**Background**

Makers of rack servers want a RAID controller card with a cache battery. It joins eight SAS or SATA drives into redundant volumes and keeps cached writes through a power failure. It lies flat above the server board. We assemble and test circuit boards in house, and buy from board makers, moulders, die casters, turning and milling shops, press shops, extruders, fastener and spring makers, gasket cutters and parts distributors.

**Goals**

- 200,000 cards a year.
- Eight PCIe 3.0 host lanes, eight drive lanes at 12 Gb/s and a 2 GB cache.
- At least 10 minutes of battery power for saving the cache, after three years.
- Processor below 105 °C in 35 °C air at 1.5 m/s, blowing along the land field's long side.
- Card swapped with the server off, using only a cross-head screwdriver, and lifted straight up.
- Battery changed by hand, without tools, at no more than 20 N.

**Constraints**

- At most 110 mm wide, 80 mm deep and 35 mm above the bay floor, leads included. At most 120 g.
- At most 18 W, from 12 V.
- The server has 6 × 25 flat gold lands at 1.0 mm pitch, 128 of them used, on a seat 50.5 × 20 mm, 2.5 mm above the floor. The drive cable ends in a 10 mm wide plate with the same field, facing down over it.
- Two M3 screws in the plate, 36.2 mm apart on the field's centre line, pass through the card into the server.
- Seat and plate have locating holes for 1.6 mm shanks, 46.2 mm apart and 1 mm right of centre. Location must begin 1.5 mm before any land is touched.
- Each used land needs at least 0.3 N.
- Two floor pockets, 12.5 mm wide and 55 mm over their outer faces, place the card roughly. A 3 mm post stands 87.9 mm right and 30.3 mm in front of the field's centre; the holder bears that end.
- Moulded plastics to UL 94 V-0.

## Design

The server fixes the left end of this card: lands below, lands above, and two screws that squeeze everything between them. The rest is mine. Three problems decide the layout: making 256 connections in one clamping, cooling the processor, and finding room for a battery.

**Where the battery goes**

I choose a 3.6 V, 460 mAh lithium-ion pack, which holds 1.66 Wh. With 70% left after three years, 85% converter efficiency and an estimated 5 W while saving, it lasts 1.66 × 0.7 × 0.85 / 5 = 0.20 h, or about 12 minutes. The pack is 36.4 × 45 × 4.6 mm.

Standing on edge, it would reach at least 36 mm above the board and break the 35 mm height limit. Under the board there is only 3.9 mm. The circuit needs a board of about 96 × 66 mm, so the bay's limits leave strips 14 mm wide at most. Neither takes the pack, and moving the memory into them would take it away from the processor. So the pack lies flat in a tray above the memory, with the tray's floor 6.5 mm over the board.

The processor and its sink take the middle, the land field the left end. The board is FR4, 2 mm thick, with fourteen layers for the host and drive lanes and the memory buses. Its left end narrows to 52 mm, so that a 1.3 mm cap on each edge gives 54.6 mm over the outside and fits the 55 mm pockets. A 3.2 mm hole drops over the server's post.

**256 contacts in one clamping**

I could solder spring contacts to both faces of the board. One bent contact would then spoil a finished card. Instead, each side gets a moulded frame, 1.4 mm thick, with loose contacts in its cavities. A damaged frame can be replaced.

Each contact is a C of 0.055 mm strip, 1.6 mm high, so it stands 0.2 mm proud. It floats, so its two arms share the stroke at 0.1 mm each. The frame's face then stops the travel, however hard the screws are turned. Small wings run in a slot that the board closes, so no adhesive is needed.

Phosphor bronze of 0.05 mm would need no hardening after forming, but I estimate only 0.27 N per contact from it, and a land needs 0.3 N. The lever is 0.55 mm and the strip about 0.52 mm wide at the spine, so the stress would be 0.27 × 0.55 / (0.52 × 0.05² / 6) = 690 MPa. That is past the bronze's yield, and the contact would take some set. I therefore specify beryllium copper of 0.055 mm, age-hardened after forming. It gives 0.27 × 131/110 × 1.1³ = 0.43 N at about 690 × 131/110 × 1.1 = 900 MPa, within its yield.

The frames are PPS-GF40, which is stiff and creeps little under the clamp. The cavities are wedge-shaped and turned by 45°, which leaves webs of 0.27 mm between them, and 0.20 mm beside the wing slots.

Two stainless guide pins do the locating. A knurl of 1.78 mm is pressed into a 1.70 mm board hole as far as a collar. Both frames grip the plain 1.6 mm shank with crush ribs. The pins stand 4.0 mm above the upper frame and 2.2 mm below the lower one, so their tips lead the contacts by 3.8 and 2.0 mm.

The edge caps are separate from the lower frame because their lips reach over the top of the board. They must slide on from the edge, while the frame is pressed on from below. Their arms snap behind catches on the lower frame and stay within its thickness, so the seat passes beneath them. Their feet also hold the lower contacts 2 mm off a bench.

Each cap can slide outward by 0.15 mm on its catches. Caps 1.4 mm thick could then measure 55.1 mm over the outside and catch on the pockets. At 1.3 mm they measure at most 52 + 2 × 1.3 + 2 × 0.15 = 54.9 mm. If the tolerances of caps and frame use up the last 0.1 mm, a 0.4 mm bevel at the outer lower edge of the feet lets the pocket push the cap in.

**Eleven watts under the fins**

I allow 16 W for the card, 11 W of it in the processor. The sink's ten main fins are 19 mm high and 4.55 mm apart, and run with the air. Less the clearings round the fixings, they total 505 mm in length, so their sides have 2 × 19 × 505 = 19,200 mm². At about 20 W/m²K that is 0.38 W/K, a rise of 29 K. Warming of the air adds about 5 K, and a 0.5 mm silicone pad of 3 W/m·K about 4 K. The lid should sit near 73 °C in 35 °C air.

The sink weighs about 44 g in aluminium 6063. In copper the same shape would weigh 146 g, more than the whole card may. At this volume I extrude it, saw it and mill the outline. Extrusion asks for one section along the air, so the stop feet underneath are ribs that are mostly milled away.

Rigid screws would make the load on the processor depend on height errors. Two sprung push pins avoid that. Each spring has a rate of about 4.1 N/mm and is compressed from 9.4 to 6.6 mm, giving 11 to 12 N. An error of 0.2 mm changes this by only 0.8 N. The pins stand on opposite sides of the processor, and the line between them passes 1.2 mm from its centre. Four feet, 0.4 mm over bare board, stop the sink if a hand tips it.

An arm of the sink runs in front of the battery with five short fins. They stand in groups of three and two, which leaves a gap on each side of the three for the tray's straps.

**The tray**

The carrier is one PC-ABS V0 moulding. Two straps cross the sink's arm and hook 0.9 mm under the board's front edge; a latch catches 0.7 mm under the rear. Two props with spigots stand on the board and keep the tray from sliding off its hooks. The pack tucks under two front lips and snaps past two side clips, which cover it by 0.7 mm.

**Bought parts and assembly**

Processor, push pins, M3 washers, pack, header and plug are bought. The frames, caps and carrier are moulded; the contacts come from a progressive die and are then age-hardened, and the guide pins are cold headed.

The board is soldered and tested first. Then the guide pins go in, the loaded frames are pressed on, and the caps snap on. The sink follows with its pad, then washers, springs and push pins. The carrier goes in tilted by 3.5°, hooks first, and its rear is pressed down. The pack and its plug come last.

**Check against the brief**

- Size: met. 96.5 mm wide over the caps, about 72 mm deep with the lead's loop, 30.7 mm above the floor, against 110, 80 and 35 mm.
- Mass: to be tested. The parts drawn weigh about 100 g: sink 44, board 23, pack 15, processor 7, and the rest. That leaves 20 g for the memory and the board's other small parts.
- Power: not shown yet; the estimate is 17.0 W while charging. The budget is 16 W, and charging at 0.2 A from 12 V would add 2.4 W, for a total of 18.4 W against 18 W. So I limit the charger to 0.08 A from the 12 V supply, for 16 + 0.08 × 12 = 17.0 W, which leaves 1 W for an error in the budget; a full charge then takes about two and a half times as long. A margin of 1 W is too little to rest on an estimate: the budget must be summed from data sheets before release, and tested with the charger's draw.
- Processor temperature: about 73 °C at the lid by estimate; the chip itself, limited to 105 °C, is to be tested.
- Saving time: about 12 minutes by estimate against 10, to be tested on aged packs.
- Host and drive lanes, cache: to be tested. The pin maps of the land fields and the processor must be confirmed with their makers, and the main converter's pads checked against its data sheet.
- Location: met. The lower tips lead by 2.0 mm against 1.5 mm, though the full shank leads by only 0.8 mm.
- Contact force: about 0.43 N by estimate against 0.3 N, at full stroke. Height errors may take 0.2 × (1 − 0.3/0.43) = 0.06 mm of it; those of contact, frame and seat are still to be summed, and the force tested on hardened contacts.
- Card swap: met. Only the plate's two screws hold the card. Lifting its 1 N by the sink works against about 23 N of spring load, so the pad stays seated.
- Battery change: a clip should open at about 4 N, so both take 8 N of the 20 N allowed. The grip ribs' friction and the plug's pull aren't worked out yet; all to be tested.
- Server interfaces: met at the lands, screws and locating holes. In the pockets the caps have 0.2 mm a side when pushed home and 0.05 mm when slid fully out. But the feet end 3.9 − 3.6 = 0.3 mm above the floor: unless the server's maker confirms pocket walls above that, the feet must be longer. The post has 0.1 mm a side, and an error between the guide pins counts 87.9/46.2 = 1.9 times there, so this fit needs a tolerance sum and perhaps a wider hole.
- V-0: the caps and the carrier are of a V-0 grade, whose listing must hold at their thinnest walls, about 0.9 mm; the PPS (down to 0.20 mm), the pack's case, the header and the plug must be bought with that listing.
- Volume: every process suits 200,000 a year, but filling the frames' 0.20 mm webs is to be proved in the mould.

Two other weaknesses remain. A sideways push of some 40 N at the fin tips could still bring the sink's front edge down on parts, so it needs another foot there, over bare board. Pressing the carrier home takes an estimated 25 to 35 N, so the assembly line needs a support under the board.

design.py (build123d, millimetres) builds the pieces and their assembly, and ends with product, the parts list, where each made piece names the folder of its shop programs. Its other words: bodies: what moves as one, the first standing still; joins: how the copies of a body hold; flexible: thin and springy; springs: their two ends; cables: drawn only; order: each copy with the way it comes from, and how far; show: about six seconds of the product at work; stands: false if it is held, hung or bolted down; mounted: what a wall, door or bench holds; part_of: the larger machine; yearly: how many are made in a year; spec: the ratings, loads, sizes and flows of such a product; turn: leaves its place by turning; tools: tool points with their payload.

FILE: design.py
"""Flat-mounted RAID controller card with a cache battery."""
from math import cos, radians, sin, tan

from build123d import *

# Heights count from the board's top face, x from its left edge and y from its front edge.

UP = (Align.CENTER, Align.CENTER, Align.MIN)
DRAFT, EDGE = 0.6, 0.15

# Board
BOARD_W, BOARD_D, BOARD_T, BOARD_R = 96, 66, 2, 1.2
TONGUE_W, TONGUE_D = 19.6, 52
SIDE_NOTCH_Y, SIDE_NOTCH_DEPTH = (4.8, 10.4), 1.6
POST_AT, POST_D = (93.6, 2.7), 3.2
NOTCH_W, NOTCH_DEPTH, NOTCH_R = 5.6, 1.55, 0.5

# Interposer: the server maker's own face, 6 x 25 at 1.0 mm between two clamp screws
# The lower frame lies on a raised seat of the server, as long as the frame and up to 20 wide, with holes for the guide pins
FIELD_AT = (5.7, BOARD_D / 2)
FRAME_W, FRAME_L, FRAME_T, FRAME_R = 6.9, 50.5, 1.4, 1.6
COLUMNS, ROWS, PITCH = 6, 25, 1
EMPTY_FRONT, EMPTY_REAR = 10, 12
CAVITY_L, CAVITY_WIDE, CAVITY_TAPER, CAVITY_TURN = 0.72, 0.68, 20, -45  # as long as the webs between them will fill
SLOT_W, SLOT_L, SLOT_H = 0.82, 0.08, 0.92  # for the contact's wings, open toward the board
SCREW_D, SCREW_Y = 5, 18.1
JIG_D, JIG_X, JIG_Y, JIG_SLOT = 1.8, -1.8, 14.2, 2.3  # a hole and a slot line up frames and board on the press
GUIDE_D, GUIDE_X, GUIDE_Y = 1.6, 1, 23.1
GUIDE_UP, GUIDE_NOSE, GUIDE_TIP = 5.4, 1.2, 1
GUIDE_DOWN = 5.6  # it leads the lower contacts by 2
KNURL_D, GUIDE_HOLE, COLLAR_D, COLLAR_T = 1.78, 1.7, 2.3, 0.35  # the knurl is pressed into the board as far as the collar
CRUSH, FLUTE_D, FLUTE_OFF = 0.06, 1, 0.42  # the frames grip the plain shank with four crush ribs between flutes
EAR_R, EAR_OUT, EAR_Y = 1.2, 0.5, -23.5
MARK_D, MARK_DEPTH = 1.3, 0.1  # shallow round marks beside the jig holes
CATCH_Y, CATCH_L, CATCH_OUT = 17.5, 1.8, 0.5  # on the lower frame
LEDGE_L, LEDGE_T = 1.8, 0.5  # behind each catch
TIGHT, LOOSE, PLAY = 0.04, 0.05, 0.3

STRIP_T, CONTACT_W, CONTACT_H, REACH = 0.055, 0.55, FRAME_T + 0.2, 0.55
WING_W, WING_H, CONTACT_R, LEAN, CROWN, TOE = 0.8, 0.16, 0.18, 75, 22, 0.05
ARM = (REACH - CONTACT_R) / sin(radians(LEAN))
SPINE = CONTACT_H - STRIP_T - 2 * CONTACT_R - 2 * ARM * cos(radians(LEAN))

# Edge cap
CAP_W, CAP_T, CAP_TOP, CAP_R, CAP_BEVEL = 12.3, 1.3, 1, 0.3, 0.6
FOOT_W, FOOT_H, FOOT_LEAN, SOLE_RISE, ARCH_R, BLEND_R = 2.6, 3, 12, 0.3, 1.3, 0.7
TOE_W, TOE_H, TOE_TIP = 1.3, 0.6, 0.6
CAP_LIP_W, CAP_LIP, CAP_LIP_T = 2.6, 0.4, 0.9
CAP_ARM_T, CAP_ARM_H, CAP_BARB_L, CAP_PLAY = 1.6, FRAME_T - 0.1, 1.4, 0.15

# Heat sink
BASE_Z, BASE_T, FIN_H = 3.8, 2, 19
BASE_TOP = BASE_Z + BASE_T
FIN_ROOT, FIN_TIP, ROOT_R, TIP_R = 1.1, 0.8, 0.6, 0.3
FIN_X = [11.8 + 4.55 * i for i in range(10)] + [66.2 + 4.95 * i for i in range(3)] + [89.2, 92.8]
SINK_LEFT, SINK_RIGHT = FIN_X[0] - FIN_ROOT / 2, FIN_X[-1] + FIN_ROOT / 2
SINK_FRONT, SINK_REAR, SINK_R = 1.5, 65.3, 1.6
RIBS_X, RIB_Z = [(49.3, 52.2), (89.1, SINK_RIGHT)], 1.5
ARM_RIB_REAR = 10  # the arm's rib ends before the capacitor that stands behind it
STOPS, STOP_Z = [((14.6, 16.2), [(12.5, 16), (50, 53.5)]), ((41, 42.6), [(60, 63)]), (RIBS_X[0], [(3.5, 8)])], 0.4  # x, and y of each foot
STEP_1, STEP_2, STEP_3 = (14.2, 15), (22.8, 9.3), (21, 57.9)
MAIN_RIGHT, ARM_FRONT, ARM_REAR = 54, 3, 15.5
STRAP_GAPS, GAP_Y = [(53.4, 65.3), (77, 88.4)], 4.7
FRONT_CLEARING, REAR_CLEARING = (45.7, 57, 22.3), (28.5, 49.7)
CLEARING_Z, CLEARING_R = BASE_TOP - 0.3, 3.2

# Push pins
PINS_AT = [(50.5, 15.7), (23, 55.3)]
PIN_D, PIN_HOLE, SINK_HOLE, PIN_TOP, HEAD_D, HEAD_T = 2.9, 3.1, 3.2, 13.4, 4.5, 0.8
BARB_D, BARB_H, BARB_FLATS, SLIT_W, SLIT_H = 3.8, 2, 1.6, 1.6, 14
WASHER_D, WASHER_BORE, WASHER_T = 7, 3.2, 0.5  # ISO 7089 M3
SPRING_D, SPRING_WIRE, SPRING_COILS, SPRING_FREE = 4.4, 0.6, 5, 9.4
SPRING_Z = CLEARING_Z + WASHER_T
SPRING_L = PIN_TOP - HEAD_T - SPRING_Z

# Processor and its pad
CHIP_AT, CHIP_W, CHIP_BASE, LID_W = (35.3, 35.5), 27, 1.7, 24
PAD_W, PAD_T, PAD_R = 22, 0.5, 1  # the pad is drawn and fitted at its stock thickness

# Battery carrier
TRAY_X, TRAY_W, TRAY_FRONT, TRAY_REAR = 75, 39.8, 17.7, 66.2
TRAY_Z, TRAY_TOP, WALL, FLOOR_T, TRAY_R, INSIDE_R = 6.5, 14.1, 1.3, 1.3, 1, 0.4
FLOOR_TOP = TRAY_Z + FLOOR_T
STRAPS, STRAP_R = [(59.9, 9.6), (82.6, 10)], 1.6
TAB_W, TAB_T, TAB_Z = 4.8, 1.15, -3.5
HOOK, HOOK_Z, LAND = 0.9, -BOARD_T - 0.2, 0.25  # under the board
LATCH_X, LATCH_W, LATCH_KNEE = 74.4, 13, 2.2  # at the rear
LATCH_HOOK, LATCH_Z = 0.7, -3.9  # the latch's longer nose rides over the board's edge
LIPS_X, LIP_W, LIP, PRY_BEVEL = (68.7, 82), 5.6, 3, 0.6
CLIP_Y, CLIP_W, CLIP_SLOT, CLIP_T, CLIP_REACH = 60.2, 4.6, 1.3, 1.1, 2.4
CLIP_ROOT, CLIP_NOTCH_Z, CLIP_WINDOW = 54.5, 11, 1.8  # behind its root the side wall is free of the floor, as the clip's spring
WINDOW, WINDOW_EXTRA = 3, 0.4  # floor windows at the lips and the latch
PROPS_AT, PROP_W, PROP_T = [(TRAY_X - 17, 23.5), (TRAY_X + 17, 23.5)], 4, 1  # under the tray
SPIGOT_D, SPIGOT_L, SPIGOT_HOLE, TILT = 2, 1.3, 2.2, 3.5  # they leave the board when the tray is tilted so far
WEBS_X, WEB_T, STRAP_WEB = (STRAPS[0][0] + 3.1, STRAPS[1][0] - 3.1), 1.25, 3.8  # a web stiffens each strap and its leg
KEEL_X, KEEL_FRONT, KEEL_Z = 5.5, 24, 4.3  # two keels under the floor stiffen the latch
GRIPS_Y, GRIP_R = (26, 46), 0.6  # ribs on the side walls centre the pack and grip it

# Battery pack and its lead
PACK_W, PACK_L, PACK_T, PACK_R = 36.4, 45, 4.6, 0.8
PACK_AT = (TRAY_X, (TRAY_FRONT + TRAY_REAR) / 2)
PRY_W, LEAD_NOTCH_X, LEAD_NOTCH_W, PACK_NOTCH = 8, 87.9, 3, 0.4  # notches in the rear edge, for a fingernail and for the lead
LIP_Z = FLOOR_TOP + PACK_T + 0.1
LEAD_X, LEAD_Z, LEAD_GAP, LEAD_SILL, LOOP_X, WIRE_D, WAY = 87, 10.7, 9.6, 9.5, 81.5, 0.8, 1.5
HEADER_AT, HEADER_W, HEADER_L, HEADER_H = (88, 61.8), 9.75, 6.1, 2
PLUG_W, PLUG_L, PLUG_H, PLUG_IN, FLANGE_W, FLANGE_T = 7.2, 7, 1.4, 4, 9.2, 1

LIFT = BOARD_T + FOOT_H + TOE_H
CAVITIES = [((c - (COLUMNS - 1) / 2) * PITCH, (r - (ROWS - 1) / 2) * PITCH) for c in range(COLUMNS) for r in range(ROWS)]
CONTACTS = CAVITIES[:ROWS - EMPTY_REAR] + CAVITIES[ROWS:-ROWS] + CAVITIES[EMPTY_FRONT - ROWS:]
SCREWS = [(0, -SCREW_Y), (0, SCREW_Y)]
JIGS = [(JIG_X, -JIG_Y), (JIG_X, JIG_Y)]
GUIDES = [(GUIDE_X, -GUIDE_Y), (GUIDE_X, GUIDE_Y)]
MARKS = [(GUIDE_X, -JIG_Y), (GUIDE_X, JIG_Y)]


def in_field(points):
    return [(FIELD_AT[0] + x, FIELD_AT[1] + y) for x, y in points]


def drafted(centre, size, start, end, draft=DRAFT):
    """A moulded block that narrows from the height start to the height end."""
    with BuildPart() as block:
        with BuildSketch(Plane((*centre, start), x_dir=(1, 0, 0), z_dir=(0, 0, end - start))):
            Rectangle(*size)
        extrude(amount=abs(end - start), taper=draft)
    return block.part


BOARD_HOLES = [(in_field(SCREWS), SCREW_D), (in_field(JIGS), JIG_D), (in_field(GUIDES), GUIDE_HOLE),
               (PINS_AT, PIN_HOLE), (PROPS_AT, SPIGOT_HOLE), ([POST_AT], POST_D)]


def board_outline():
    with BuildSketch() as outline:
        with Locations((TONGUE_W, 0)):
            Rectangle(BOARD_W - TONGUE_W, BOARD_D, align=Align.MIN)
        with Locations((0, FIELD_AT[1] - TONGUE_D / 2)):
            Rectangle(TONGUE_W, TONGUE_D, align=Align.MIN)
        with Locations((BOARD_W, sum(SIDE_NOTCH_Y) / 2)):
            Rectangle(2 * SIDE_NOTCH_DEPTH, SIDE_NOTCH_Y[1] - SIDE_NOTCH_Y[0], mode=Mode.SUBTRACT)
        fillet(outline.vertices().filter_by(lambda v: v.X > TONGUE_W and 0 < v.Y < BOARD_D), 0.7)
        fillet(outline.vertices().filter_by(lambda v: v.X <= TONGUE_W or not 0 < v.Y < BOARD_D), BOARD_R)
        with Locations(*[(x, 0) for x, _ in STRAPS], (LATCH_X, TRAY_REAR)):
            RectangleRounded(NOTCH_W, 2 * NOTCH_DEPTH, NOTCH_R, mode=Mode.SUBTRACT)
    return outline.sketch


def make_board():
    with BuildPart() as board:
        extrude(board_outline(), BOARD_T)
        for places, d in BOARD_HOLES:
            with Locations(*places):
                Hole(d / 2)
    return board.part


def wedge(width, height):
    """The plan of a cavity or a contact, wide toward -x."""
    with BuildPart() as prism:
        with BuildSketch():
            Trapezoid(width, CAVITY_L, 90 - CAVITY_TAPER, rotation=-90)
        extrude(amount=height, both=True)
    return prism.part


def cavity():
    """A slot takes the contact's wings: it floats between the slot's end and the board."""
    with BuildPart() as hollow:
        add(wedge(CAVITY_WIDE, FRAME_T))
        with Locations(((SLOT_L - CAVITY_L) / 2, 0)):
            Box(SLOT_L, SLOT_W, SLOT_H, align=UP)
    return hollow.part


def frame(outline, turn):
    """What both interposer frames share: slanted cavities, screw and jig holes, and seats for the guide pins. The board lies at z = 0."""
    with BuildPart() as plate:
        with BuildSketch():
            add(outline)
            with Locations(JIGS[0]):
                SlotOverall(JIG_SLOT, JIG_D, rotation=90, mode=Mode.SUBTRACT)
            with Locations(*GUIDES):
                Circle((GUIDE_D - CRUSH) / 2, mode=Mode.SUBTRACT)
                with PolarLocations(FLUTE_OFF, 4):
                    Circle(FLUTE_D / 2, mode=Mode.SUBTRACT)
        extrude(amount=FRAME_T)
        for places, d in (SCREWS, SCREW_D), (JIGS[1:], JIG_D):
            with Locations(*places):
                Hole(d / 2)
        with Locations(*CAVITIES):
            add(cavity(), rotation=(0, 0, turn), mode=Mode.SUBTRACT)
    return plate.part


def make_upper_frame():
    with BuildSketch() as outline:
        RectangleRounded(FRAME_W, FRAME_L, FRAME_R)
        with Locations((EAR_R - EAR_OUT - FRAME_W / 2, EAR_Y)):
            Circle(EAR_R)
    with BuildPart() as upper:
        add(frame(outline.sketch, CAVITY_TURN))
        with Locations(*GUIDES):
            Cylinder(COLLAR_D / 2 + 2 * LOOSE, COLLAR_T + LOOSE, align=UP, mode=Mode.SUBTRACT)
        with Locations((0, 0, FRAME_T)), Locations(*MARKS):
            Hole(MARK_D / 2, MARK_DEPTH)
    return upper.part


def make_lower_frame():
    # Four catches hold the edge caps, and a ledge at each keeps the barb from dropping off it
    side = FRAME_W / 2
    with BuildSketch() as outline:
        Polygon((side, CATCH_Y), (side + CATCH_OUT, CATCH_Y), (side + CATCH_OUT, CATCH_Y + CATCH_L / 3), (side, CATCH_Y + CATCH_L), align=None)
        mirror(about=Plane.YZ)
        mirror(about=Plane.XZ)
        RectangleRounded(FRAME_W, FRAME_L, FRAME_R)
    with BuildPart() as lower:
        add(frame(outline.sketch, -CAVITY_TURN))
        with BuildSketch(Plane.XY.offset(FRAME_T)), GridLocations(FRAME_W + CATCH_OUT, 2 * CATCH_Y - LEDGE_L, 2, 2):
            Rectangle(CATCH_OUT, LEDGE_L)
        extrude(amount=-LEDGE_T)
    return lower.part


def make_contact():
    """Origin: the middle of its cavity. The wings run in the slot at the wide end."""
    x = (SLOT_L - CAVITY_L) / 2
    with BuildPart() as contact:
        with BuildSketch(Plane.XZ):
            with BuildLine():
                spine = Line((x, 0), (x, SPINE / 2))
                knee = JernArc(spine @ 1, spine % 1, CONTACT_R, -LEAN)
                arm = PolarLine(knee @ 1, ARM, direction=knee % 1)
                crown = JernArc(arm @ 1, arm % 1, CONTACT_R, -CROWN)
                PolarLine(crown @ 1, TOE, direction=crown % 1)
            trace(line_width=STRIP_T)
        extrude(amount=CONTACT_W, both=True)
        add(wedge(CONTACT_W, CONTACT_H), mode=Mode.INTERSECT)
        mirror(about=Plane.XY)
        with Locations((x, 0)):
            Box(STRIP_T, WING_W, WING_H)
    return contact.part


GUIDE_PROFILE = [(0, -GUIDE_DOWN), (GUIDE_TIP / 2, -GUIDE_DOWN), (GUIDE_D / 2, GUIDE_NOSE - GUIDE_DOWN), (GUIDE_D / 2, -BOARD_T),
                 (KNURL_D / 2, PLAY - BOARD_T), (KNURL_D / 2, 0), (COLLAR_D / 2, 0), (COLLAR_D / 2, COLLAR_T), (GUIDE_D / 2, COLLAR_T),
                 (GUIDE_D / 2, GUIDE_UP - GUIDE_NOSE), (GUIDE_TIP / 2, GUIDE_UP), (0, GUIDE_UP)]


def make_guide_pin():
    with BuildPart() as pin:
        with BuildSketch(Plane.XZ):
            Polygon(*GUIDE_PROFILE, align=None)
        revolve(axis=Axis.Z)
    return pin.part


def make_edge_cap():
    """Origin: the middle of the board's lower edge; the board lies toward +y."""
    arm_x = FRAME_W / 2 + CATCH_OUT + LOOSE
    barb_y = TONGUE_D / 2 - CATCH_Y + CAP_PLAY
    half, top, tip, slope = CAP_W / 2, BOARD_T + CAP_TOP, -FOOT_H - TOE_H, tan(radians(DRAFT))
    rounded = [((half - FOOT_W - FOOT_H * tan(radians(FOOT_LEAN)), 0), ARCH_R), ((half - FOOT_W, SOLE_RISE - FOOT_H), BLEND_R), ((half - TOE_W, -FOOT_H), BLEND_R),
               ((half - TOE_TIP, tip), CAP_R), ((half + tip * slope, tip), CAP_R), ((half - top * slope, top), CAP_R)]
    with BuildPart() as cap:
        # Each foot slopes from a round toe into the arch
        with BuildSketch(Plane.XZ) as face:
            corners = [corner for corner, _ in rounded]
            Polygon((0, 0), *corners[:-1], (half, 0), corners[-1], (0, top), align=None)
            for corner, r in rounded:
                fillet(face.vertices().sort_by_distance(corner)[0], r)
            mirror(about=Plane.YZ)
        extrude(amount=CAP_T)
        add(drafted((0, -CAP_T / 2), (2 * CAP_W, CAP_T), 0, top) + drafted((0, -CAP_T / 2), (2 * CAP_W, CAP_T), 0, -CAP_W), mode=Mode.INTERSECT)
        # The feet are bevelled outside, so that the server's pocket can push the cap in
        with Locations(Location((0, -CAP_T, tip), (45, 0, 0))):
            Box(2 * CAP_W, CAP_BEVEL, CAP_BEVEL, mode=Mode.SUBTRACT)
        # Short lips over the board
        with BuildSketch(Plane.XZ):
            with Locations((0, top)), GridLocations(CAP_W - CAP_LIP_W, 0, 2, 1):
                Rectangle(CAP_LIP_W, 2 * CAP_LIP_T)
            add(face.sketch, mode=Mode.INTERSECT)
        extrude(amount=CAP_LIP, both=True)
        # Arms under the board snap behind the lower frame's catches, where their barbs lie on its ledges
        with BuildSketch():
            Polygon((arm_x, -CAP_T / 2), (arm_x + CAP_ARM_T, -CAP_T / 2), (arm_x + CAP_ARM_T, barb_y + CAP_BARB_L), (arm_x, barb_y + CAP_BARB_L),
                    (arm_x - CATCH_OUT, barb_y + CAP_BARB_L / 3), (arm_x - CATCH_OUT, barb_y), (arm_x, barb_y), align=None)
            mirror(about=Plane.YZ)
        extrude(amount=-CAP_ARM_H, taper=DRAFT)
        with Locations((0, barb_y - LOOSE, LEDGE_T + LOOSE - FRAME_T)):
            Box(2 * (arm_x + LOOSE), CAP_W, FRAME_T, align=(Align.CENTER, Align.MIN, Align.MAX), mode=Mode.SUBTRACT)
    return cap.part


def sink_section():
    """The extrusion, seen from the front: tapered fins on a base, and four ribs underneath."""
    with BuildSketch() as section:
        with Locations((SINK_LEFT, BASE_Z)):
            Rectangle(SINK_RIGHT - SINK_LEFT, BASE_T, align=Align.MIN)
        for (left, right), z in [(x, STOP_Z) for x, _ in STOPS] + [(RIBS_X[1], RIB_Z)]:
            with Locations((left, z)):
                Rectangle(right - left, BASE_Z - z, align=Align.MIN)
        with Locations(*[(x, BASE_TOP) for x in FIN_X]):
            Polygon((-FIN_ROOT / 2, 0), (FIN_ROOT / 2, 0), (FIN_TIP / 2, FIN_H), (-FIN_TIP / 2, FIN_H), align=None)
        fillet(section.vertices().group_by(Axis.Y)[-2].sort_by(Axis.X)[1:-1], ROOT_R)
        fillet(section.vertices().group_by(Axis.Y)[-1], TIP_R)
    return section.sketch


def sink_plan():
    """The base from above."""
    (a, b), (c, d) = STRAP_GAPS
    inside = [STEP_1, STEP_2, (a, GAP_Y), (b, GAP_Y), (c, GAP_Y), (d, GAP_Y), (MAIN_RIGHT, ARM_REAR), STEP_3]
    with BuildSketch() as plan:
        Polygon((SINK_LEFT, STEP_1[1]), STEP_1, (STEP_1[0], STEP_2[1]), STEP_2, (STEP_2[0], SINK_FRONT), (a, SINK_FRONT), (a, GAP_Y), (b, GAP_Y),
                (b, ARM_FRONT), (c, ARM_FRONT), (c, GAP_Y), (d, GAP_Y), (d, ARM_FRONT), (SINK_RIGHT, ARM_FRONT), (SINK_RIGHT, ARM_REAR),
                (MAIN_RIGHT, ARM_REAR), (MAIN_RIGHT, SINK_REAR), (STEP_3[0], SINK_REAR), STEP_3, (SINK_LEFT, STEP_3[1]), align=None)
        fillet([plan.vertices().sort_by_distance(corner)[0] for corner in inside], SINK_R)
    return plan.sketch


def rib_cuts():
    """Where the ribs are cut back, as (x, y, height). Four feet and the front of the arm's rib stay, which land on the board if a hand tips the sink."""
    cuts = [(RIBS_X[1], (ARM_RIB_REAR, BOARD_D), BASE_Z)]
    for x, feet in STOPS:
        ends = [0, *(y for foot in feet for y in foot), BOARD_D]
        cuts += [(x, y, RIB_Z if x in RIBS_X and y[0] == 0 else BASE_Z) for y in zip(ends[::2], ends[1::2])]
    return cuts


def make_heat_sink():
    with BuildPart() as sink:
        with BuildSketch(Plane.XZ.offset(-SINK_REAR)):
            add(sink_section())
        extrude(amount=SINK_REAR - SINK_FRONT)
        extrude(sink_plan(), BASE_TOP + FIN_H, dir=(0, 0, 1), mode=Mode.INTERSECT)
        # The fins are cleared round both push pins
        with BuildSketch(Plane.XY.offset(CLEARING_Z)):
            left, right, rear = FRONT_CLEARING
            with Locations((left, rear)):
                RectangleRounded(right - left, 2 * rear, CLEARING_R, align=(Align.MIN, Align.MAX))
            with Locations(REAR_CLEARING):
                RectangleRounded(REAR_CLEARING[0], BOARD_D, CLEARING_R, align=(Align.MAX, Align.MIN))
        extrude(amount=2 * FIN_H, mode=Mode.SUBTRACT)
        for (left, right), (front, rear), z in rib_cuts():
            with Locations((left, front)):
                Box(right - left, rear - front, z, align=Align.MIN, mode=Mode.SUBTRACT)
        with Locations(*PINS_AT):
            Hole(SINK_HOLE / 2)
    return sink.part


def make_thermal_pad():
    with BuildPart() as pad:
        with BuildSketch():
            RectangleRounded(PAD_W, PAD_W, PAD_R)
        extrude(amount=PAD_T)
    return pad.part

def make_processor():
    with BuildPart() as chip:
        Box(CHIP_W, CHIP_W, CHIP_BASE, align=UP)
        with BuildSketch(Plane.XY.offset(CHIP_BASE)):
            RectangleRounded(LID_W, LID_W, 1)
        extrude(amount=BASE_Z - PAD_T - CHIP_BASE)
    return chip.part

def make_push_pin():
    tip = -BOARD_T - BARB_H
    with BuildPart() as pin:
        with BuildSketch(Plane.XZ):
            Polygon((0, tip), (1.2, tip), (BARB_D / 2, -BOARD_T - 0.3), (BARB_D / 2, -BOARD_T), (PIN_D / 2, -BOARD_T), (PIN_D / 2, PIN_TOP - HEAD_T),
                    (HEAD_D / 2, PIN_TOP - HEAD_T), (HEAD_D / 2, PIN_TOP), (0, PIN_TOP), align=None)
        revolve(axis=Axis.Z)
        chamfer(pin.edges().group_by(Axis.Z)[-1], EDGE)
        with Locations((0, 0, tip)):
            Box(SLIT_W, BARB_D, SLIT_H, align=UP, mode=Mode.SUBTRACT)
            with GridLocations(0, BARB_FLATS + BARB_D, 1, 2):
                Box(BARB_D, BARB_D, BARB_H, align=UP, mode=Mode.SUBTRACT)
    return pin.part


def tube(outer, inner, length):
    with BuildPart() as ring:
        Cylinder(outer / 2, length, align=UP)
        Hole(inner / 2)
    return ring.part


def make_spring():
    """The room that the coil takes as fitted."""
    return tube(SPRING_D, SPRING_D - 2 * SPRING_WIRE, SPRING_L)


def make_washer():
    return tube(WASHER_D, WASHER_BORE, WASHER_T)


def carrier_hollows():
    """The room under the straps, and the floor windows that form the lips and free the clips' walls."""
    with BuildPart() as hollows:
        add(drafted((TRAY_X, (WALL + TRAY_FRONT) / 2), (TRAY_W + 2 * WALL, TRAY_FRONT - WALL), TRAY_Z, TRAY_TOP - WALL))
        for x in LIPS_X:
            add(drafted((x, TRAY_FRONT + CLIP_T + WINDOW / 2), (LIP_W + WINDOW_EXTRA, WINDOW), TRAY_Z, LIP_Z))
        end = CLIP_Y + (CLIP_W + CLIP_SLOT) / 2
        with GridLocations(TRAY_W - 2 * CLIP_T - CLIP_WINDOW, 0, 2, 1):
            add(drafted((TRAY_X, (CLIP_ROOT + end) / 2), (CLIP_WINDOW, end - CLIP_ROOT), TRAY_Z, LIP_Z))
    return hollows.part


def latch_window():
    """The floor window through which the mould forms the latch's hook."""
    return drafted((LATCH_X, TRAY_REAR - WALL - WINDOW / 2), (TAB_W + WINDOW_EXTRA, WINDOW), TRAY_TOP, HOOK_Z)


def carrier_leg(width, hook, tip):
    """It stands on the board, its tab passes a notch, and its hook points to +y. Origin: outer face, on the board."""
    with BuildPart() as leg:
        add(drafted((0, WALL / 2), (width, WALL), TRAY_Z, 0))
        if width == LATCH_W:
            chamfer(leg.edges().group_by(Axis.Z)[0].filter_by(Axis.Y), LATCH_KNEE)
        add(drafted((0, WALL / 2), (TAB_W, TAB_T), 0, tip))
        with BuildSketch(Plane.YZ):
            back = [(WALL + (TRAY_TOP - z) * tan(radians(DRAFT)), z) for z in (HOOK_Z, TRAY_Z)]
            Polygon((WALL / 2, TRAY_Z), (WALL / 2, tip), (TAB_T, tip), (NOTCH_DEPTH + hook, HOOK_Z - LAND), (NOTCH_DEPTH + hook, HOOK_Z), *back, align=None)
        extrude(amount=TAB_W / 2 - LOOSE, both=True)
    return leg.part


def carrier_prop():
    """Crossed ribs stand on the board under the tray; their spigot keeps the carrier from sliding off its hooks."""
    with BuildPart() as prop:
        with BuildSketch(Plane.XY.offset(TRAY_Z)):
            Circle(SPIGOT_D / 2)
        extrude(amount=-TRAY_Z - SPIGOT_L, taper=DRAFT)
        chamfer(prop.edges().sort_by(Axis.Z)[0], PLAY)
        for size in (PROP_W, PROP_T), (PROP_T, PROP_W):
            add(drafted((0, 0), size, TRAY_Z, 0))
    return prop.part


def strap_web():
    """It fills the corner of a strap, beside the hook, and runs out down the leg."""
    with BuildPart() as web:
        with BuildSketch(Plane.YZ):
            Polygon((WALL / 2, 0), (WALL + PLAY, 0), (STRAP_WEB, TRAY_Z), (TRAY_FRONT + WALL / 2, TRAY_Z), (TRAY_FRONT + WALL / 2, TRAY_TOP - WALL / 2),
                    (WALL / 2, TRAY_TOP - WALL), align=None)
        extrude(amount=WEB_T, both=True)
        add(drafted((0, TRAY_FRONT / 2), (WEB_T, 2 * TRAY_FRONT), TRAY_TOP - WALL / 2, 0, 0.5), mode=Mode.INTERSECT)
    return web.part


def make_battery_carrier():
    length, left = TRAY_REAR - TRAY_FRONT, TRAY_X - TRAY_W / 2
    with BuildPart() as carrier:
        # Two straps and the tray
        for x, width in STRAPS:
            add(drafted((x, TRAY_FRONT / 2 + WALL), (width, TRAY_FRONT + 2 * WALL), TRAY_Z, TRAY_TOP))
        fillet(carrier.edges().group_by(Axis.Z)[-1].group_by(Axis.Y)[0], STRAP_R)
        with BuildSketch(Plane.XY.offset(TRAY_Z)):
            with Locations(PACK_AT):
                RectangleRounded(TRAY_W, length, TRAY_R)
        extrude(amount=TRAY_TOP - TRAY_Z, taper=DRAFT)
        add(drafted(PACK_AT, (TRAY_W - 2 * WALL, length - 2 * WALL), TRAY_TOP, FLOOR_TOP), mode=Mode.SUBTRACT)
        fillet(carrier.edges(Select.LAST).filter_by_position(Axis.Z, FLOOR_TOP - LOOSE, TRAY_TOP - LOOSE), INSIDE_R)
        add([carrier_hollows(), latch_window()], mode=Mode.SUBTRACT)
        # A notch before each clip and a slot behind it; the lead leaves over a sill in the rear wall
        for side, bottom in (-1, CLIP_NOTCH_Z), (1, TRAY_Z):
            with GridLocations(TRAY_W, 0, 2, 1):
                add(drafted((TRAY_X, CLIP_Y + side * (CLIP_W + CLIP_SLOT) / 2), (2 * (CLIP_T + CLIP_WINDOW), CLIP_SLOT), TRAY_TOP, bottom), mode=Mode.SUBTRACT)
        add(drafted((LEAD_X, TRAY_REAR), (LEAD_GAP, 3 * WALL), TRAY_TOP, LEAD_SILL), mode=Mode.SUBTRACT)
        # The rear wall is bevelled where a fingernail lifts the pack
        with Locations(Location((TRAY_X, TRAY_REAR - WALL, TRAY_TOP), (45, 0, 0))):
            Box(PRY_W, PRY_BEVEL, PRY_BEVEL, mode=Mode.SUBTRACT)
        # Clips and lips over the pack
        with BuildSketch(Plane.XZ.offset(-CLIP_Y)):
            Polygon((left + WALL / 2, LIP_Z), (left + CLIP_REACH, LIP_Z), (left + CLIP_REACH, LIP_Z + LAND), (left + WALL, TRAY_TOP),
                    (left + WALL / 2, TRAY_TOP), align=None)
            mirror(about=Plane.YZ.offset(TRAY_X))
        extrude(amount=CLIP_W / 2, both=True)
        for x in LIPS_X:
            add(drafted((x, TRAY_FRONT + (CLIP_T + LIP) / 2), (LIP_W, LIP - CLIP_T), LIP_Z, TRAY_TOP))
        with BuildSketch(Plane.XY.offset(FLOOR_TOP)), Locations(*[(TRAY_X, y) for y in GRIPS_Y]), GridLocations(PACK_W - TIGHT + 2 * GRIP_R, 0, 2, 1):
            Circle(GRIP_R)
        extrude(amount=PACK_T / 2)
        # Webs in the straps and keels under the floor
        with Locations(*[(x, 0) for x in WEBS_X]):
            add(strap_web())
        with GridLocations(2 * KEEL_X, 0, 2, 1):
            add(drafted((LATCH_X, (KEEL_FRONT + TRAY_REAR - WALL / 2) / 2), (WEB_T, TRAY_REAR - WALL / 2 - KEEL_FRONT), TRAY_Z, KEEL_Z))
        # Two props, two legs in front and the latch at the rear
        with Locations(*PROPS_AT):
            add(carrier_prop())
        for x, width in STRAPS:
            with Locations((x, 0)):
                add(carrier_leg(width, HOOK, TAB_Z))
        with Locations(Location((LATCH_X, TRAY_REAR), 180)):
            add(carrier_leg(LATCH_W, LATCH_HOOK, LATCH_Z))
    return carrier.part


def make_battery_pack():
    with BuildPart() as pack:
        Box(PACK_W, PACK_L, PACK_T, align=UP)
        fillet(pack.edges().filter_by(Axis.Z) + pack.edges().group_by(Axis.Z)[0], PACK_R)
        for x, width in (0, PRY_W), (LEAD_NOTCH_X - TRAY_X, LEAD_NOTCH_W):
            with Locations((x, PACK_L / 2)):
                Box(width, 2 * PACK_NOTCH, PACK_T, align=UP, mode=Mode.SUBTRACT)
    return pack.part


def make_battery_header():
    # Its pins and solder nails are left off
    with BuildPart() as header:
        Box(HEADER_W, HEADER_L, HEADER_H, align=UP)
        with Locations((0, HEADER_L / 2, HEADER_H / 2)):
            Box(PLUG_W, 2 * PLUG_IN, PLUG_H, mode=Mode.SUBTRACT)
    return header.part


def make_battery_plug():
    # Its flange stands behind the tray, where two fingers reach it
    with BuildPart() as plug:
        Box(PLUG_W + TIGHT, PLUG_L, PLUG_H, align=(Align.CENTER, Align.MIN, Align.CENTER))
        with Locations((0, PLUG_L)):
            Box(FLANGE_W, FLANGE_T, HEADER_H, align=(Align.CENTER, Align.MAX, Align.CENTER))
    return plug.part


PLUG_AT = (HEADER_AT[0], HEADER_AT[1] + HEADER_L / 2 - PLUG_IN, LIFT + HEADER_H / 2)
UPPER, LOWER = ([f"Contact-{first + i}" for i in range(len(CONTACTS))] for first in (1, len(CONTACTS) + 1))
ABOVE, BELOW = [0, 0, 1], [0, 0, -1]


def wire(way, colour, side, rise, bulge):
    """One core of the pack's lead: out through the carrier's rear wall, down in a loop and into the plug."""
    x, z = PLUG_AT[0] + (1.5 - way) * WAY, LIFT + LEAD_Z + rise
    return {"d": WIRE_D, "finish": colour + " plastic", "through": [
        ["card", [LEAD_NOTCH_X + side, PACK_AT[1] + PACK_L / 2 - PACK_NOTCH, z], [0, 1, 0]],
        ["card", [LEAD_X - 1.5, TRAY_REAR + bulge, z], [-1, 0.4, 0]],
        ["card", [LOOP_X - way * 0.7, TRAY_REAR + 3 - way * 0.4, z - 1], [-0.2, 0, -1]],
        ["card", [x - 2.5, TRAY_REAR + 3.5 + way * 0.3, PLUG_AT[2] + 1], [1, 0, -0.4]],
        ["card", [x, PLUG_AT[1] + PLUG_L, PLUG_AT[2]], [0, -1, 0]]]}


product = {
    "name": "RAID controller card",
    "yearly": 200000,
    "pieces": {
        "Board": {"folder": "board", "material": "FR4", "finish": "green"},
        "Heat sink": {"folder": "heat_sink", "material": "aluminium 6063-T6", "finish": "black anodised"},
        "Thermal pad": {"folder": "thermal_pad", "material": "silicone", "finish": "grey rubber"},  # ceramic-filled
        "Upper frame": {"folder": "upper_frame", "material": "PPS-GF40", "finish": "#2c3038 plastic"},
        "Lower frame": {"folder": "lower_frame", "material": "PPS-GF40", "finish": "#2c3038 plastic"},
        "Contact": {"folder": "contact", "material": "beryllium copper", "finish": "gold", "flexible": True},
        "Guide pin": {"folder": "guide_pin", "material": "stainless steel 304", "finish": "stainless steel"},
        "Edge cap": {"folder": "edge_cap", "material": "PC-ABS V0", "finish": "black plastic"},
        "Battery carrier": {"folder": "battery_carrier", "material": "PC-ABS V0", "finish": "black plastic"},
        "Spring": {"folder": "spring", "material": "stainless steel 304", "finish": "stainless steel"},
        "Washer": {"bought": "ISO7089 M3"},
        "Push pin": {"bought": "brass heat sink push pin 3 x 17", "material": "brass", "finish": "brass", "grams": 0.5, "flexible": True},
        "Processor": {"bought": "RAID processor chip, BGA 27 x 27, 11 W", "finish": "nickel", "grams": 7},
        "Battery pack": {"bought": "lithium-ion battery pack 3.6 V 460 mAh with protection circuit and thermistor", "finish": "black plastic", "grams": 15},
        "Battery header": {"bought": "wire-to-board header, 4 ways at 1.5, 3 A, right angle", "finish": "beige plastic", "grams": 0.2},
        "Battery plug": {"bought": "wire-to-board plug, 4 ways at 1.5, 3 A", "finish": "black plastic", "grams": 0.1},
    },
    "bodies": {"card": []},
    "joins": [
        ["Processor-1", "Board-1", "solder"], ["Battery header-1", "Board-1", "solder"],
        *[[f"Guide pin-{i}", seat, "press"] for i in (1, 2) for seat in ("Board-1", "Upper frame-1", "Lower frame-1")],
        *[[f"Edge cap-{i}", "Lower frame-1", "snap"] for i in (1, 2)],
        ["Thermal pad-1", "Heat sink-1", "glue"],  # by its own tack, then clamped by the springs
        *[[f"Push pin-{i}", "Board-1", "snap"] for i in (1, 2)],
        ["Battery carrier-1", "Board-1", "snap"], ["Battery pack-1", "Battery carrier-1", "snap"],
        ["Battery plug-1", "Battery header-1", "press"],  # a keyed friction lock that a hand undoes
    ],
    "springs": [{"copy": f"Spring-{i}", "from": ["card", [*at, LIFT + SPRING_Z]], "to": ["card", [*at, LIFT + SPRING_Z + SPRING_L]]}
                for i, at in enumerate(PINS_AT, 1)],
    "cables": [wire(0, "red", -0.4, 1.2, 1.2), wire(1, "white", -0.4, -0.6, 4), wire(2, "yellow", 0.5, 0.3, 3), wire(3, "black", -0.4, 0.3, 2)],
    "order": [
        {"put": ["Board-1"]},
        {"put": ["Processor-1", "Battery header-1"], "from": ABOVE, "travel": 10},
        {"put": ["Guide pin-1", "Guide pin-2"], "from": ABOVE, "travel": 12},
        # Each frame is loaded in a nest, its slots up, and the card is pressed down on it
        {"group": "upper interposer", "steps": [{"put": ["Upper frame-1"]}, {"put": UPPER, "from": BELOW, "travel": 3}]},
        {"put": ["@upper interposer"], "from": ABOVE, "travel": 10},
        {"group": "lower interposer", "steps": [{"put": ["Lower frame-1"]}, {"put": LOWER, "from": ABOVE, "travel": 3}]},
        {"put": ["@lower interposer"], "from": BELOW, "travel": 10},
        {"put": ["Edge cap-1"], "from": [0, -1, 0], "travel": 16},
        {"put": ["Edge cap-2"], "from": [0, 1, 0], "travel": 16},
        {"group": "sink", "steps": [{"put": ["Heat sink-1"]}, {"put": ["Thermal pad-1"], "from": BELOW, "travel": 10}]},
        {"put": ["@sink"], "from": ABOVE, "travel": 15},
        {"put": ["Washer-1", "Washer-2"], "from": ABOVE, "travel": 25},
        {"put": ["Spring-1", "Spring-2"], "from": ABOVE, "travel": 25},
        {"put": ["Push pin-1", "Push pin-2"], "from": ABOVE, "travel": 32},
        # The carrier goes in tilted: its stiff front hooks slide under the board, then the rear swings down until the latch snaps
        {"put": ["Battery carrier-1"], "turn": {"at": [TRAY_X, 0, LIFT - BOARD_T / 2], "axis": [1, 0, 0], "angle": TILT},
         "path": [[0, -HOOK - PLAY, 0], [0, 0, 32]]},
        {"put": ["Battery pack-1"], "turn": {"at": [TRAY_X, TRAY_FRONT + LIP, LIFT + FLOOR_TOP + PACK_T], "axis": [1, 0, 0], "angle": 11},
         "path": [[0, 2.5, 0.5], [0, 0, 20]]},
        {"put": ["Battery plug-1"], "from": [0, 1, 0], "travel": 8},
    ],
    "show": [{"light": True, "seconds": 6}],
    "stands": False,
    "mounted": ["Lower frame-1"],  # the server's two screws clamp both frames and the board, and its holder bears the far end
    "part_of": "rack server",
    "spec": {  # both contact fields have the server maker's own sizes, so no standard face mates
        "volts": 12, "watts": 17, "grams": 100,  # 1 W of it charges the battery
        "swap": {"pull": ABOVE, "grip": "Heat sink-1", "tools": True},
        "air": {"in": [0, -1, 0], "watts": 17, "rise": 15, "m_s": 1.5},
    },
}

if __name__ == "__main__":
    top = Location((0, 0, LIFT))
    under = Location((0, 0, LIFT - BOARD_T))
    contact, guide_pin, cap = make_contact(), make_guide_pin(), make_edge_cap()
    push_pin, spring, washer = make_push_pin(), make_spring(), make_washer()
    assembly = Compound(children=[
        under * make_board(),  # Board-1
        top * Location(FIELD_AT) * make_upper_frame(),  # Upper frame-1
        under * Location((*FIELD_AT, 0), (180, 0, 0)) * make_lower_frame(),  # Lower frame-1
        *[top * Location((x, y, z), CAVITY_TURN) * contact for z in (CONTACT_H / 2, -BOARD_T - CONTACT_H / 2) for x, y in in_field(CONTACTS)],  # Contact
        *[top * Location(at) * guide_pin for at in in_field(GUIDES)],  # Guide pin
        *[under * Location(FIELD_AT, turn) * Location((0, -TONGUE_D / 2)) * cap for turn in (0, 180)],  # Edge cap
        top * Location(CHIP_AT) * make_processor(),  # Processor-1
        top * Location((*CHIP_AT, BASE_Z - PAD_T)) * make_thermal_pad(),  # Thermal pad-1
        top * make_heat_sink(),  # Heat sink-1
        *[top * Location((*at, CLEARING_Z)) * washer for at in PINS_AT],  # Washer
        *[top * Location((*at, SPRING_Z)) * spring for at in PINS_AT],  # Spring
        *[top * Location(at) * push_pin for at in PINS_AT],  # Push pin
        top * make_battery_carrier(),  # Battery carrier-1
        top * Location((*PACK_AT, FLOOR_TOP)) * make_battery_pack(),  # Battery pack-1
        top * Location(HEADER_AT) * make_battery_header(),  # Battery header-1
        Location(PLUG_AT) * make_battery_plug(),  # Battery plug-1
    ])
